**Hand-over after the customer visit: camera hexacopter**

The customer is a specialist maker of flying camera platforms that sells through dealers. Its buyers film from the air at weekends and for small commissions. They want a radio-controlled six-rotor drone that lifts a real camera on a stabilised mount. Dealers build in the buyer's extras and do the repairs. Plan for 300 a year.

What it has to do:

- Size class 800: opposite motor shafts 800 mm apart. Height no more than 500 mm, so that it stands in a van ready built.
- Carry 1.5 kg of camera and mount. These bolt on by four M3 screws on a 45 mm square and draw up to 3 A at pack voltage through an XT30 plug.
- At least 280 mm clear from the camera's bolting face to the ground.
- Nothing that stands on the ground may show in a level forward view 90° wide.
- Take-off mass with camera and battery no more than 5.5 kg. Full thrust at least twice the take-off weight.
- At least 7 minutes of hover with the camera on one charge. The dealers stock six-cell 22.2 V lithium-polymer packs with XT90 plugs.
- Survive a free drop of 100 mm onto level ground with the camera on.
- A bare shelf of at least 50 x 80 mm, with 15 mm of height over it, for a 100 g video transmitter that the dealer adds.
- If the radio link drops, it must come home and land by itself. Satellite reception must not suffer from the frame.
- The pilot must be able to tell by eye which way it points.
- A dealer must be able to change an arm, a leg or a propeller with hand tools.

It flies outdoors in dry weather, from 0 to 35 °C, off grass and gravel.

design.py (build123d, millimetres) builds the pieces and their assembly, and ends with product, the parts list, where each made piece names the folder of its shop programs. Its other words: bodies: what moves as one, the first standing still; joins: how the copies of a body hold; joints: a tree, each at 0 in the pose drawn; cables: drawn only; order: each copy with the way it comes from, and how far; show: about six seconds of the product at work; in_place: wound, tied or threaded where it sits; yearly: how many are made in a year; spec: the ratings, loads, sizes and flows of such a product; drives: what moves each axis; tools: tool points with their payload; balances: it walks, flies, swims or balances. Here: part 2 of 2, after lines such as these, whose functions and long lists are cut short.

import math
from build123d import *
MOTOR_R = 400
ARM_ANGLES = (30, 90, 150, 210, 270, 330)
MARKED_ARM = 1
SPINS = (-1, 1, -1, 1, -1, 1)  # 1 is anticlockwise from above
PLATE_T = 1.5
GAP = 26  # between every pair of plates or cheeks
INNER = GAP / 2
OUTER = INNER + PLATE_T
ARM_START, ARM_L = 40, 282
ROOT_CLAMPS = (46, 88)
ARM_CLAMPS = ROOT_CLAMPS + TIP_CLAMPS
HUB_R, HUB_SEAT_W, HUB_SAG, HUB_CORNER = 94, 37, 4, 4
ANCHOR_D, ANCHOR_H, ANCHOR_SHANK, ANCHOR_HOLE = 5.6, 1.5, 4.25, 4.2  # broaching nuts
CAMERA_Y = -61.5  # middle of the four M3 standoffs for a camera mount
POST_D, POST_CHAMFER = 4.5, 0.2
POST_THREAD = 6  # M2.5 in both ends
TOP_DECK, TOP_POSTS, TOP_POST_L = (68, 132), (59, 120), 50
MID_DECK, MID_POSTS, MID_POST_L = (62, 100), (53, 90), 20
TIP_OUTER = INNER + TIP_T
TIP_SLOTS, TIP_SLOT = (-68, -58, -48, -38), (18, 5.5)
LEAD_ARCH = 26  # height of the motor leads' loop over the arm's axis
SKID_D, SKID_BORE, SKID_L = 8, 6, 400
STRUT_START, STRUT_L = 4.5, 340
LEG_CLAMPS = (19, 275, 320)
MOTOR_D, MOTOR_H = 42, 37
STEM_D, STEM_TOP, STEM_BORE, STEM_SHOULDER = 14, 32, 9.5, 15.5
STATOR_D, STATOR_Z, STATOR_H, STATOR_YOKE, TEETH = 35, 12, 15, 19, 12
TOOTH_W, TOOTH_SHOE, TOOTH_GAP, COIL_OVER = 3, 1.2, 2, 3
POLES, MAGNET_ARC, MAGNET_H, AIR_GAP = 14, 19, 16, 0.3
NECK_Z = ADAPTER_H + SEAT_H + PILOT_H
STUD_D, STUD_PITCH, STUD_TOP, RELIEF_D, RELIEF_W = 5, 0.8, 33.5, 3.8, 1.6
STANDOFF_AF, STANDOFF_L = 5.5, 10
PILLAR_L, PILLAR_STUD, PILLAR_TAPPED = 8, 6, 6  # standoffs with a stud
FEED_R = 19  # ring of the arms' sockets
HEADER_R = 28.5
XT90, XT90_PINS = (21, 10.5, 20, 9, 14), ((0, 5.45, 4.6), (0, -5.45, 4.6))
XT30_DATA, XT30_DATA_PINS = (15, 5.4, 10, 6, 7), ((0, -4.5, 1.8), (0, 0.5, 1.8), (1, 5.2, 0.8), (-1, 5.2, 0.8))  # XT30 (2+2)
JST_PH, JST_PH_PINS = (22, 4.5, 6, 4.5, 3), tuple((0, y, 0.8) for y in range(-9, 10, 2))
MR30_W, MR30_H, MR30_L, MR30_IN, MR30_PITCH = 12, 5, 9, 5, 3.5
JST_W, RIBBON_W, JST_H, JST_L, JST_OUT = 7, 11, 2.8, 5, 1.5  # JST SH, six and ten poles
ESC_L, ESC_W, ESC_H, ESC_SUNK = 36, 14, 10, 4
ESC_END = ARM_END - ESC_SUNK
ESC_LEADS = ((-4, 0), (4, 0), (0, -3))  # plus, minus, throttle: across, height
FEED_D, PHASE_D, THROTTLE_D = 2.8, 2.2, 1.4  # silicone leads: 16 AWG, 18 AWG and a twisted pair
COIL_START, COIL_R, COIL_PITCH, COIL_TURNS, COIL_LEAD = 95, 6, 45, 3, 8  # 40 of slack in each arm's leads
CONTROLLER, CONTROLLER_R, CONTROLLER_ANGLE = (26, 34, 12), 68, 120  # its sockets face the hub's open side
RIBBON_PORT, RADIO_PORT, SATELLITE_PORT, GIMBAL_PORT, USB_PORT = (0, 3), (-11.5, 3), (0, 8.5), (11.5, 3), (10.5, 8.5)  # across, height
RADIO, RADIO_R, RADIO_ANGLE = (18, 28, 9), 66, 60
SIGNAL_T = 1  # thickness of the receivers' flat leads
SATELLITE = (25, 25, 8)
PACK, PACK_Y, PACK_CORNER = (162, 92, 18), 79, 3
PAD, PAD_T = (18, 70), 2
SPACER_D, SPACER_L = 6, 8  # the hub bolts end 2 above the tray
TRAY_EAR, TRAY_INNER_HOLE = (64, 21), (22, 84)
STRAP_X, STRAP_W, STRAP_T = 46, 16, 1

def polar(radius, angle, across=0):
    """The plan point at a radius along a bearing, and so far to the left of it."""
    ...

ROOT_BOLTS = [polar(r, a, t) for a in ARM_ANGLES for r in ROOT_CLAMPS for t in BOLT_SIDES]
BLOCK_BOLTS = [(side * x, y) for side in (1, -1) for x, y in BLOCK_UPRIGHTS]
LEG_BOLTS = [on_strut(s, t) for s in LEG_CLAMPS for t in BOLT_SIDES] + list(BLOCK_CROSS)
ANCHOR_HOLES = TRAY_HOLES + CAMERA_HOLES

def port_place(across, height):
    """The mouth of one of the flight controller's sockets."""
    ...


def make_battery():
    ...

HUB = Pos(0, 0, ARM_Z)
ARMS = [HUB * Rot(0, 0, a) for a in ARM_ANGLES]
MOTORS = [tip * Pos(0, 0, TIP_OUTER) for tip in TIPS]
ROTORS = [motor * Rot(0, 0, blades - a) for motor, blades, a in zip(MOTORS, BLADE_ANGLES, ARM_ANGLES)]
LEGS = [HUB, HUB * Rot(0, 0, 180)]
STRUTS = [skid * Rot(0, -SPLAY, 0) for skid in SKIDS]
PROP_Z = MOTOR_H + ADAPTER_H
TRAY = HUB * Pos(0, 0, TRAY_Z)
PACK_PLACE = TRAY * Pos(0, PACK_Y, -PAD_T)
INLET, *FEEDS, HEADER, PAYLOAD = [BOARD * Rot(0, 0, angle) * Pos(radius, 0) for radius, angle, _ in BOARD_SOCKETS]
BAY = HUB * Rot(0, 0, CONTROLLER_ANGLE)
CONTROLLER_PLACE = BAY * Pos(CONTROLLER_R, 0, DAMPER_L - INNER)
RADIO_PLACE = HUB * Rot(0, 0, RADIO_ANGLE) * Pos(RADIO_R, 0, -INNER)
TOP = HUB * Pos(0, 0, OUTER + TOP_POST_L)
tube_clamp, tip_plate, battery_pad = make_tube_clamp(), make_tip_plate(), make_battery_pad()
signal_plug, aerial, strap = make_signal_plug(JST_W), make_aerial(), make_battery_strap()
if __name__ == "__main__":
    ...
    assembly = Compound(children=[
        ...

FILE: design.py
        TRAY * Pos(0, TRAY_INNER_HOLE[1], -PAD_T) * Rot(0, 0, 90) * battery_pad,  # Battery pad-3
        PACK_PLACE * make_battery(),  # Battery-1
        *[PACK_PLACE * Pos(side * STRAP_X, 0) * strap for side in (1, -1)],  # Battery strap
    ])


def named(piece, first, last=None):
    """The names of a run of copies."""
    return [f"{piece}-{k}" for k in range(first, (last or first) + 1)]


def share(piece, k, each, before=0):
    """The copies that belong to arm or leg k."""
    return named(piece, before + k * each + 1, before + (k + 1) * each)


def tube_name(k):
    return "Marked arm tube-1" if k == MARKED_ARM else f"Arm tube-{k + (k < MARKED_ARM)}"


def propeller_name(k):
    return f"Propeller {'CCW' if SPINS[k] > 0 else 'CW'}-{k // 2 + 1}"


def point(place, *local):
    return [round(v, 3) for v in (place * Pos(*local)).position]


def way(place, *local):
    return [round(v, 5) for v in ((place * Pos(*local)).position - place.position).normalized()]


def put(copies, direction=None, travel=20):
    step = {"put": [copies] if isinstance(copies, str) else copies}
    return step | {"from": direction, "travel": travel} if direction else step


UP, DOWN, FRONT, BACK, OUT, IN = [0, 0, 1], [0, 0, -1], [0, -1, 0], [0, 1, 0], [1, 0, 0], [-1, 0, 0]
SIX = range(len(ARMS))
ARM_CLAMP_NAMES = [share("Tube clamp", k, len(ARM_CLAMPS)) for k in SIX]
LEG_CLAMP_NAMES = [named("Tee clamp", k + 1) + share("Tube clamp", k, len(LEG_CLAMPS[1:]), len(ARMS) * len(ARM_CLAMPS)) for k in range(len(LEGS))]


def rotor_copies(k):
    single = ("Motor shaft", "Shaft clip", "Preload washer", "Bell cap", "Flux ring", "Propeller adapter", "Cone washer", "Propeller nut")
    several = (("Bearing inner ring", 2), ("Magnet", POLES), ("Adapter screw", 4))
    return [f"{piece}-{k + 1}" for piece in single] + [c for piece, each in several for c in share(piece, k, each)] + [propeller_name(k)]


def arm_joins(k):
    n, tube = k + 1, tube_name(k)
    return [
        *[[tube, clamp, "clamp"] for clamp in ARM_CLAMP_NAMES[k]],  # a bolt crosses each slit, through both plates into a lock nut
        [f"Grommet-{n}", tube, "press"],
        *[[f"Thermal sleeve-{n}", held, "press"] for held in (f"Speed controller-{n}", tube)],
        [f"Motor plug-{n}", f"Speed controller-{n}", "press"],  # held by its sprung contacts
        [f"Arm plug-{n}", f"Arm socket-{n}", "press"],  # held by its sprung contacts
        [f"Motor shaft-{n}", f"Bell cap-{n}", "press"],
        *[[ring, f"Motor base-{n}", "press"] for ring in share("Bearing outer ring", k, 2)],  # a light press with retaining compound
        *[[m, f"Flux ring-{n}", "glue"] for m in share("Magnet", k, POLES)],
        [f"Stator core-{n}", f"Motor base-{n}", "glue"],
        [f"Flux ring-{n}", f"Bell cap-{n}", "glue"],
        [f"Shaft clip-{n}", f"Motor shaft-{n}", "snap"],
    ]


def arm_steps(k):
    """Bell, motor, tube and then the whole arm, each built aside. The bell is balanced to G6.3 with putty in its cap."""
    n, outward, inward = k + 1, way(ARMS[k], 1, 0, 0), way(ARMS[k], -1, 0, 0)
    outer, inner = share("Bearing outer ring", k, 2), share("Bearing inner ring", k, 2)
    plates, screws, clamps = share("Tip plate", k, 2), share("Tip screw", k, 6), ARM_CLAMP_NAMES[k]
    return [
        {"group": f"bell {n}", "steps": [
            put(f"Bell cap-{n}"), put(f"Motor shaft-{n}", UP, 45), put(f"Flux ring-{n}", DOWN, 40), put(share("Magnet", k, POLES), DOWN, 30), put(f"Preload washer-{n}", DOWN, 45)]},
        {"group": f"motor {n}", "steps": [
            put(f"Motor base-{n}"), put([outer[0], inner[0]], DOWN), put([outer[1], inner[1]], UP), put([f"Stator core-{n}", f"Stator winding-{n}"], UP, 30),
            put(f"@bell {n}", UP, 45), put(f"Shaft clip-{n}", way(ROTORS[k], -1, 0, 0), 30), put(f"Propeller adapter-{n}", UP), put(share("Adapter screw", k, 4), UP, 40)]},
        {"group": f"controller {n}", "steps": [put(f"Speed controller-{n}"), put(f"Thermal sleeve-{n}", outward, 30)]},
        # The controller goes in leads first; the grommet stretches over their plug.
        {"group": f"tube {n}", "steps": [
            put(tube_name(k)), put(clamps[:2], inward, 60), put(clamps[2:], outward, 40), put(f"@controller {n}", outward, 50), put(f"Grommet-{n}", inward)]},
        # The tip clamps slide onto the standing bolts, and the motor's plug passes the first slot of the upper plate.
        {"group": f"arm {n}", "steps": [
            put(plates[0]), put(share("Tip post", k, 3), DOWN), put(screws[:3], UP), put(f"@motor {n}", UP), put(share("Motor screw", k, 4), DOWN, 40),
            put(share("Inner tip bolt", k, 2) + share("Outer tip bolt", k, 2), UP, 45), put(f"@tube {n}", DOWN, 45), put(f"Motor plug-{n}", outward, 15),
            put(plates[1], DOWN), put(screws[3:], DOWN), put(share("Tip nut", k, 4), DOWN)]},
    ]


def leg_steps(k):
    n, near, far = k + 1, way(LEGS[k], 0, -1, 0), way(LEGS[k], 0, 1, 0)
    clamps, collars = LEG_CLAMP_NAMES[k], share("Skid collar", k, 2)
    cheeks, tees = share("Leg cheek", k, 2), share("Tee cheek", k, 2)
    return {"group": f"leg {n}", "steps": [
        put(f"Strut-{n}"), put(clamps[0], way(STRUTS[k], *DOWN), 30), put(clamps[1:], way(STRUTS[k], *UP), 80),
        put([cheeks[1], tees[1]], far), put(f"Leg block-{n}", near, 30), put([cheeks[0], tees[0]], near),
        put(share("Leg bolt", k, len(LEG_BOLTS)), FRONT, 40), put(share("Leg nut", k, len(LEG_BOLTS)), BACK),
        put(f"Skid-{n}", near, SKID_L), put(collars[0], near, SKID_L / 2), put(collars[1], far, SKID_L / 2),
        put(share("Collar set screw", k, 2), way(STRUTS[k], -1, 0, 0))]}


def cable(d, colour, *stations):
    """Each station is a place, a point in it and the way that the cable runs there."""
    return {"d": d, "finish": f"{colour} rubber", "through": [["frame", point(place, *at), way(place, *heading)] for place, at, heading in stations]}


def port(where):
    return CONTROLLER_PLACE * port_place(*where) * Pos(JST_OUT, 0)


def plug_end(place, size):
    return place * Pos(0, 0, -size[2] - size[4])


def coil(arm, start):
    """A lead's loose turns in its arm, a station at each quarter; it runs in and out along the tube."""
    stations, last = [], 4 * COIL_TURNS
    for quarter in range(last + 1):
        y, z = polar(COIL_R, start + 90 * quarter)
        lead = COIL_LEAD * ((quarter == last) - (quarter == 0))
        heading = OUT if lead else (COIL_PITCH / (2 * math.pi), -z, y)
        stations.append((arm, (COIL_START + COIL_PITCH * quarter / 4 + lead, y, z), heading))
    return stations


def arm_cables(k):
    arm, slot, plug_back, bend = ARMS[k], MOTOR_R + TIP_SLOTS[0], ESC_END + MR30_L, 3 * PHASE_D
    colours = ("#a3261c", "#d2692a", "#1c1c1c") if 90 <= ARM_ANGLES[k] < 270 else ("#e0c040", "#d2692a", "#1c1c1c")
    # Phase leads: from the tube's mouth up through the first slot of the upper tip plate, and in an arch to the motor
    phases = [
        cable(PHASE_D, colour, (arm, (plug_back, side * MR30_PITCH, 0), OUT), (arm, (plug_back + bend, side * MR30_PITCH, bend), UP),
              (arm, (slot + 1, side * MR30_PITCH, TIP_OUTER), UP), (arm, (slot + 14, side * MR30_PITCH, LEAD_ARCH), OUT),
              (arm, (MOTOR_R - MOTOR_D / 2 - 1, side * 2.4, TIP_OUTER + 2.5), OUT), (arm, (MOTOR_R - 12.5, side * 2.4, TIP_OUTER + STATOR_Z - COIL_OVER), (1, 0, 2.5)))
        for side, colour in zip((-1, 0, 1), colours)]
    # Supply and throttle leads: a loop under the hatch, then through the tube to the back of the speed controller
    plug, bend, feeds = plug_end(FEEDS[k], XT30_DATA), 3 * FEED_D, []
    for d, colour, start, (_, y, _), end in zip((FEED_D, FEED_D, THROTTLE_D), ("red", "black", "white"), (180, 0, 270), XT30_DATA_PINS, ESC_LEADS):
        feeds.append(cable(
            d, colour, (plug, (0, y, 0), DOWN), (plug, (bend, y, -bend), OUT), (plug, (2 * bend, y, 0), UP), (arm, (FEED_R + 2 * bend, y, -bend), UP),
            (arm, (FEED_R + 3 * bend, y, 0), OUT), *coil(arm, start), (arm, (ESC_END - ESC_L, *end), OUT)))
    return [*phases, *feeds]


def hub_cables():
    plug, face, floor, edge = plug_end(INLET, XT90), CONTROLLER_R + CONTROLLER[0] / 2, 1 - INNER, HUB_R - 4
    battery = [
        cable(4.2, colour, (PACK_PLACE, (PACK[0] / 2 - 10 - y, -PACK[1] / 2, -PACK[2] / 2), FRONT), (plug, (40, y + 5, -12), (-1, -0.1, 0)), (plug, (13, y, -13), IN), (plug, (0, y, 0), UP))
        for (_, y, _), colour in zip(XT90_PINS, ("red", "black"))]
    ribbon = [
        cable(0.9, colour, (plug_end(HEADER, JST_PH), (0, y, 0), DOWN), (BAY, (HEADER_R + 6, 0.8 * y, floor), (1, -y / 25, 0)), (BAY, (ROOT_CLAMPS[0], y / 2, floor), OUT),
              (BAY, (face + 3, y / 2, floor), OUT), (port(RIBBON_PORT), (6.5, y / 2, -5), UP), (port(RIBBON_PORT), (0, y / 2, 0), IN))
        for (_, y, _), colour in zip(JST_PH_PINS, ["grey"] * 4 + ["black", "black", "red"] + ["grey"] * 3)]
    radio = cable(SIGNAL_T, "grey", (RADIO_PLACE, (0, RADIO[1] / 2, 3), BACK), (HUB, (0, 77, floor + 0.5), IN), (BAY, (face + 3, -15, floor + 0.5), (1, 0.5, 0)),
                  (port(RADIO_PORT), (8, 0, -5), UP), (port(RADIO_PORT), (0, 0, 0), IN))
    satellite = cable(SIGNAL_T, "#b4b7be", (TOP, (-5, SATELLITE[1] / 2, -3), BACK), (BAY, (CONTROLLER_R - 10, 0, OUTER + TOP_POST_L - 2), OUT),
                      (BAY, (CONTROLLER_R - 1, 0, OUTER + TOP_POST_L - 11), DOWN), (BAY, (CONTROLLER_R - 1, 0, OUTER + 10), DOWN), (BAY, (CONTROLLER_R + 8, 0, OUTER + 1.5), OUT),
                      (BAY, (edge - 3, 0, OUTER + 1.5), OUT), (BAY, (edge + 3, 0, OUTER - 5), DOWN), (port(SATELLITE_PORT), (0, 0, 0), IN))
    return [*battery, *ribbon, radio, satellite]


def made(folder, material, finish, **more):
    return {"folder": folder, "material": material, "finish": finish, **more}


def bought(name, finish, material, grams, **more):
    return {"bought": name, "finish": finish, "material": material, "grams": grams, **more}


def thread(d, pitch, start, end, male=False):
    return {"male": male, "d": d, "pitch": pitch, "from": list(start), "to": list(end)}


def post(length, grams):
    ends = [thread(2.5, 0.45, (0, 0, 0), (0, 0, POST_THREAD)), thread(2.5, 0.45, (0, 0, length), (0, 0, length - POST_THREAD))]
    return bought(f"round aluminium standoff {POST_D} x {length}, M2.5 in both ends", "aluminium", "aluminium", grams, threads=ends)


def dark(name):
    return {"bought": name, "finish": "#63666b steel"}


def black(name):
    return {"bought": name, "finish": "blackened steel"}


LAMINATE, ALLOY = "phenolic laminate", "aluminium 6061-T6"
SILVER, BLACK, CARBON, GREY = "#b4b7be plastic", "#17191a plastic", "#35393c plastic", "#c3c6cb plastic"
BLACK_ANODISED = "#151617 anodised aluminium"
STATOR = "wound brushless stator 35 x 15, 12 slots, 400 rpm/V, 22.2 V 400 W"
RECEIVER = "2.4 GHz radio receiver, 5 V 0.5 W, with two sleeved aerials"
PILLAR = bought(f"aluminium standoff M3 x {PILLAR_L} with stud", BLACK_ANODISED, "aluminium", 0.6,
                threads=[thread(3, 0.5, (0, 0, 0), (0, 0, PILLAR_STUD), True), thread(3, 0.5, (0, 0, -PILLAR_L), (0, 0, PILLAR_TAPPED - PILLAR_L))])
SOCKETS = ["Battery socket-1", *named("Arm socket", 1, len(ARMS)), "Header-1", "Payload socket-1"]

product = {
    "name": "Alware hexacopter",
    "yearly": 300,
    "balances": True,
    "pieces": {
        "Lower centre plate": made("lower_centre_plate", LAMINATE, SILVER),
        "Upper centre plate": made("upper_centre_plate", LAMINATE, SILVER),
        "Middle deck": made("middle_deck", LAMINATE, SILVER),
        "Top deck": made("top_deck", LAMINATE, SILVER),
        "Tip plate": made("tip_plate", LAMINATE, "#8e919a plastic"),
        "Leg cheek": made("leg_cheek", LAMINATE, BLACK),
        "Tee cheek": made("tee_cheek", ALLOY, "#2a2d30 anodised aluminium"),
        "Battery tray": made("battery_tray", LAMINATE, BLACK),
        "Battery pad": made("battery_pad", "rubber EPDM", "black rubber"),
        "Tube clamp": made("tube_clamp", ALLOY, "aluminium"),
        "Tee clamp": made("tee_clamp", ALLOY, "aluminium"),
        "Leg block": made("leg_block", "acetal (POM)", BLACK),
        "Skid collar": made("skid_collar", ALLOY, "aluminium"),
        "Motor base": made("motor_base", ALLOY, BLACK_ANODISED),
        "Bell cap": made("bell_cap", ALLOY, BLACK_ANODISED),
        "Flux ring": made("flux_ring", "mild steel S235", "#151617 paint"),
        "Motor shaft": made("motor_shaft", "stainless steel 420", "stainless steel"),
        "Propeller adapter": made("propeller_adapter", "aluminium 7075-T6", BLACK_ANODISED, threads=[thread(STUD_D, STUD_PITCH, (0, 0, NECK_Z + RELIEF_W), (0, 0, STUD_TOP), True)]),
        "Cone washer": made("cone_washer", ALLOY, "#4a4d52 anodised aluminium"),
        "Propeller CW": made("propeller_cw", "PA6-GF30", GREY),
        "Propeller CCW": made("propeller_ccw", "PA6-GF30", GREY),
        "Distribution board": made("distribution_board", "FR4", "green"),
        "Arm tube": bought(f"carbon fibre tube 20 x 18 x {ARM_L}", CARBON, "carbon fibre", 26),
        "Marked arm tube": bought(f"carbon fibre tube 20 x 18 x {ARM_L}, yellow", "#f3f6b8 plastic", "carbon fibre", 26),
        "Strut": bought(f"carbon fibre tube 20 x 18 x {STRUT_L}", CARBON, "carbon fibre", 31),
        "Skid": bought(f"carbon fibre tube 8 x 6 x {SKID_L}", CARBON, "carbon fibre", 14),
        "Tip post": post(GAP, 0.9),
        "Middle post": post(MID_POST_L, 0.7),
        "Top post": post(TOP_POST_L, 2),
        "Grommet": bought("tube-end grommet for an 18 bore", "black rubber", "rubber EPDM", 0.8),
        "Stator core": bought(STATOR, "steel", "electrical steel", 47),
        "Stator winding": bought(STATOR, "copper", "copper", 28),
        "Magnet": bought("arc magnet N42SH, R19.4 x 1.6 x 16", "nickel", "neodymium", 1.15),
        "Bearing outer ring": {"bought": "BEARING 685"},
        "Bearing inner ring": {"bought": "BEARING 685"},
        "Shaft clip": {"bought": "DIN6799 3.2"},
        "Preload washer": bought("three-turn crest-to-crest wave spring washer 5.1 x 6.9, 1.5 free, 10 N at 1", "steel", "spring steel", 0.1),  # drawn flat, as fitted
        "Speed controller": bought("slim brushless speed controller 40 A, 6S 22.2 V, with heat spreaders, speed governor and MR30 socket", BLACK_ANODISED, "aluminium", 12),
        "Thermal sleeve": bought("heat-conducting silicone sleeve 12 x 18 x 20, 2 W/m K", "dark grey rubber", "silicone", 6),
        "Motor plug": bought("MR30 three-pole plug 30 A", BLACK, "PA6", 2),
        "Flight controller": bought("cased flight controller, 5 V 1.5 W, with gyroscopes, accelerometers, barometer, USB and gimbal socket", BLACK_ANODISED, "aluminium", 26),
        "Arm socket": bought("XT30 (2+2) board socket 30 A, with two signal poles", BLACK, "PA6", 1.5),
        "Arm plug": bought("XT30 (2+2) plug 30 A, with two signal poles", BLACK, "PA6", 1.5),
        "Payload socket": bought("XT30 board socket 30 A", BLACK, "PA6", 0.9),
        "Header": bought("JST PH board socket, ten poles", "white plastic", "PA6", 0.5),
        "Header plug": bought("JST PH plug, ten poles", "white plastic", "PA6", 0.4),
        "Ribbon plug": bought("JST SH plug, ten poles", "white plastic", "PA6", 0.1),
        "Signal plug": bought("JST SH plug, six poles", "white plastic", "PA6", 0.1),
        "Radio receiver": bought(RECEIVER, BLACK, "ABS", 7),
        "Aerial": bought(RECEIVER, GREY, "PA6", 0.5),
        "Satellite receiver": bought("GNSS receiver with three-axis compass, 5 V 0.3 W", SILVER, "ABS", 12),
        "Battery": bought("flat lithium-polymer battery pack 6S 22.2 V 4000 mAh 35C", "#202225 plastic", "lithium polymer", 600),
        "Battery strap": bought("hook-and-loop strap 16 x 300", "black fabric", "fabric", 4),
        "Battery socket": bought("XT90 board socket 90 A", BLACK, "PA6", 8),
        "Battery plug": bought("XT90 plug 90 A", BLACK, "PA6", 7),
        "Spacer": bought(f"aluminium spacer 6 x 3.2 x {SPACER_L}", BLACK_ANODISED, "aluminium", 0.4),
        "Anchor nut": bought("broaching nut M3 for laminate, knurled", "zinc steel", "steel", 0.3, threads=[thread(3, 0.5, (0, 0, ANCHOR_H), (0, 0, -PLATE_T))]),
        "Damper": bought("vibration pad 8 x 8 of open-cell polyurethane foam, 0.2 N/mm, adhesive on both faces", "dark grey foam", "foam", 0.05),
        "Stack standoff": PILLAR,
        "Camera standoff": PILLAR,
        "Board standoff": bought("nylon standoff M3 x 10", "white plastic", "PA6", 0.2, threads=[thread(3, 0.5, (0, 0, 0), (0, 0, STANDOFF_L))]),
        # Clamp bolts are tightened to 0.3 N m over the nut's drag: 500 N across each slit, and 3 N m of grip a clamp.
        # Every screw in a metal thread without a lock nut takes threadlocker.
        **{piece: dark("ISO7380 M3x35") for piece in ("Hub bolt", "Inner tip bolt")},
        **{piece: dark("ISO7380 M2.5x6") for piece in ("Post screw", "Deck screw", "Tip screw")},
        **{piece: {"bought": "ISO10511 M3"} for piece in ("Hub nut", "Tip nut", "Leg nut")},
        "Collar set screw": black("ISO4026 M2.5x3"),
        "Motor screw": dark("ISO7380 M3x8"),
        "Stack screw": dark("ISO7380 M3x6"),
        "Outer tip bolt": dark("ISO4762 M3x40"),
        "Leg bolt": black("ISO4762 M3x40"),
        "Adapter screw": black("ISO4762 M2.5x10"),
        "Tray screw": black("ISO10642 M3x16"),
        "Propeller nut": black("ISO7040 M5"),
    },
    "bodies": {"frame": ["Lower centre plate-1"], **{f"rotor {k + 1}": rotor_copies(k) for k in SIX}},
    "joints": [{"name": f"rotor {k + 1}", "type": "hinge", "on": "frame", "moves": f"rotor {k + 1}", "at": point(MOTORS[k], 0, 0, STEM_TOP / 2), "axis": UP} for k in SIX],

    # 400 rpm/V gives 0.024 N m an ampere: 14 A and 15 N of thrust at 5,300 rpm for good, 18 A and 19 N at full throttle.
    # Full throttle is governed to 6,000 rpm, which takes 17 V of the pack's 21 to 25.2.
    # Six rotors then lift 114 N against 47 N of craft and camera, which hover at 3,900 rpm for about nine minutes.
    "drives": [{"joint": f"rotor {k + 1}", "by": [f"Stator core-{k + 1}", share("Magnet", k, POLES)[0]], "rated": 0.33, "peak": 0.42, "speed": 36000, "brake": False} for k in SIX],
    "tools": [{"on": "Lower centre plate-1", "at": point(HUB, 0, CAMERA_Y, -OUTER - PILLAR_L), "payload_kg": 1.5}],
    "joins": [
        *[join for k in SIX for join in arm_joins(k)],
        *[[f"Strut-{k + 1}", clamp, "clamp"] for k in range(len(LEGS)) for clamp in LEG_CLAMP_NAMES[k]],
        *[[socket, "Distribution board-1", "solder"] for socket in SOCKETS],
        *[[plug, "Flight controller-1", "press"] for plug in ("Ribbon plug-1", *named("Signal plug", 1, 2))],  # held by their friction locks
        ["Header plug-1", "Header-1", "press"],  # held by its friction lock
        *[[damper, held, "glue"] for damper in named("Damper", 1, 4) for held in ("Lower centre plate-1", "Flight controller-1")],
        *[[nut, "Lower centre plate-1", "press"] for nut in named("Anchor nut", 1, len(ANCHOR_HOLES))],
        ["Radio receiver-1", "Lower centre plate-1", "glue"],  # double-sided tape
        ["Satellite receiver-1", "Top deck-1", "glue"],  # double-sided tape
        *[[s, held, "tie"] for s in named("Battery strap", 1, 2) for held in ("Battery-1", "Battery tray-1")],  # closed by hook and loop
        *[[pad, "Battery tray-1", "glue"] for pad in named("Battery pad", 1, 3)],
        ["Battery plug-1", "Battery socket-1", "press"],  # held by its sprung contacts
    ],
    # 22.2 V rail (25.2 V full), 87 A peak: pack, 12 AWG leads, XT90 plug and socket (the isolator), planes of the distribution board.
    #   Each motor, 310 W and 14 A peak: 20 A fuse on the board, XT30 (2+2) plug, 16 AWG pair, 40 A speed controller, MR30 plug, three 18 AWG phases at 18 A.
    #   Gimbal and camera, 3 A: 5 A fuse and XT30 socket on the board; their commands come from the flight controller's gimbal socket.
    # 5 V rail, 0.5 A of 3 A: 2 A fuse, the board's step-down converter, ten-way ribbon (5 V, two grounds, pack voltage, six throttles), flight controller.
    #   Radio receiver, and satellite receiver with compass: one lead each from the flight controller, for supply and data.
    #   Throttle: ribbon, board, the signal poles of each arm's plug, one pair through the arm. Rotor angle comes from back-EMF; there are no brakes.
    # The pack has no cut-out, which would drop the craft: the flight controller reads its voltage and lands at 3.5 V a cell.
    # Loss of the radio link: the craft holds its place for 3 s, flies home and lands; without a satellite fix it descends level where it is.
    # Stop: disarming shuts all six speed controllers off; pulling the XT90 plug isolates them.
    # Pitch and roll are limited to 4 rad/s, which spares the blade roots.
    "cables": [*[c for k in SIX for c in arm_cables(k)], *hub_cables()],
    "order": [
        *[step for k in SIX for step in arm_steps(k)],
        *[leg_steps(k) for k in range(len(LEGS))],
        {"group": "board", "steps": [put("Distribution board-1"), put(SOCKETS, DOWN)]},
        {"group": "radio", "steps": [put("Radio receiver-1"), put(named("Aerial", 1, 2), way(RADIO_PLACE, *OUT), 10)]},
        {"group": "floor", "steps": [
            put("Lower centre plate-1"), put(named("Anchor nut", 1, len(ANCHOR_HOLES)), UP), put(named("Damper", 1, 4), UP), put("Flight controller-1", UP),
            put("@radio", UP), put(["Ribbon plug-1", "Signal plug-1"], way(BAY, *OUT), 8)]},
        {"group": "tray", "steps": [put("Battery tray-1"), put(named("Spacer", 1, 4), UP)]},
        {"group": "top", "steps": [put("Top deck-1"), put("Satellite receiver-1", DOWN)]},
        # The hub is built upside down. A jig backs the bolts' heads, and holds the six motors upright on their circle until the nuts are tight.
        put("Upper centre plate-1"),
        put(named("Stack standoff", 1, 4), DOWN),
        put(named("Middle post", 1, 4) + named("Top post", 1, 4) + named("Board standoff", 1, 4), UP),
        put(named("Post screw", 1, 8), DOWN),
        put("@board", DOWN),
        put(named("Stack screw", 1, 4), DOWN, 30),
        put(named("Hub bolt", 1, len(ROOT_BOLTS + BLOCK_BOLTS)), UP, 90),
        *[put(f"@arm {k + 1}", DOWN, 40) for k in SIX],
        *[put(f"@leg {k + 1}", DOWN, 60) for k in range(len(LEGS))],
        put("@floor", DOWN, 60),
        put(named("Hub nut", 1, len(ROOT_BOLTS + BLOCK_BOLTS)), DOWN),
        put([*named("Arm plug", 1, len(ARMS)), "Header plug-1"], DOWN, 25),
        put(named("Camera standoff", 1, 4), DOWN),
        put("@tray", DOWN),
        put(named("Tray screw", 1, 4), DOWN),
        put(named("Battery pad", 1, 3), DOWN),
        put("Middle deck-1", UP, 40),
        put(named("Deck screw", 1, 4), UP, 40),
        put("@top", UP),
        put(named("Deck screw", 5, 8), UP),
        put("Signal plug-2", way(BAY, *OUT), 15),
        # Each propeller is balanced on a mandrel in its reamed bore, by sanding the heavier blade.
        put([propeller_name(k) for k in SIX], UP, 30),
        put(named("Cone washer", 1, 6), UP, 25),
        put(named("Propeller nut", 1, 6), UP),
        put("Battery-1", DOWN, 30),
        {"put": named("Battery strap", 1, 2), "in_place": "wound"},
        put("Battery plug-1", DOWN, 15),
    ],
    "show": [
        {"move": {f"rotor {k + 1}": SPINS[k] * 360 for k in SIX}, "seconds": 1.5},
        {"move": {f"rotor {k + 1}": SPINS[k] * 2160 for k in SIX}, "seconds": 2.5, "steady": True},
        {"move": {f"rotor {k + 1}": SPINS[k] * (3960 if SPINS[k] > 0 else 3240) for k in SIX}, "seconds": 2, "steady": True},
    ],
    "spec": {"grams": 2900, "volts": 22.2, "loads": [{"on": f"Propeller adapter-{k + 1}", "newtons": 19, "way": UP, "at": point(MOTORS[k], 0, 0, PROP_Z)} for k in SIX]},
}
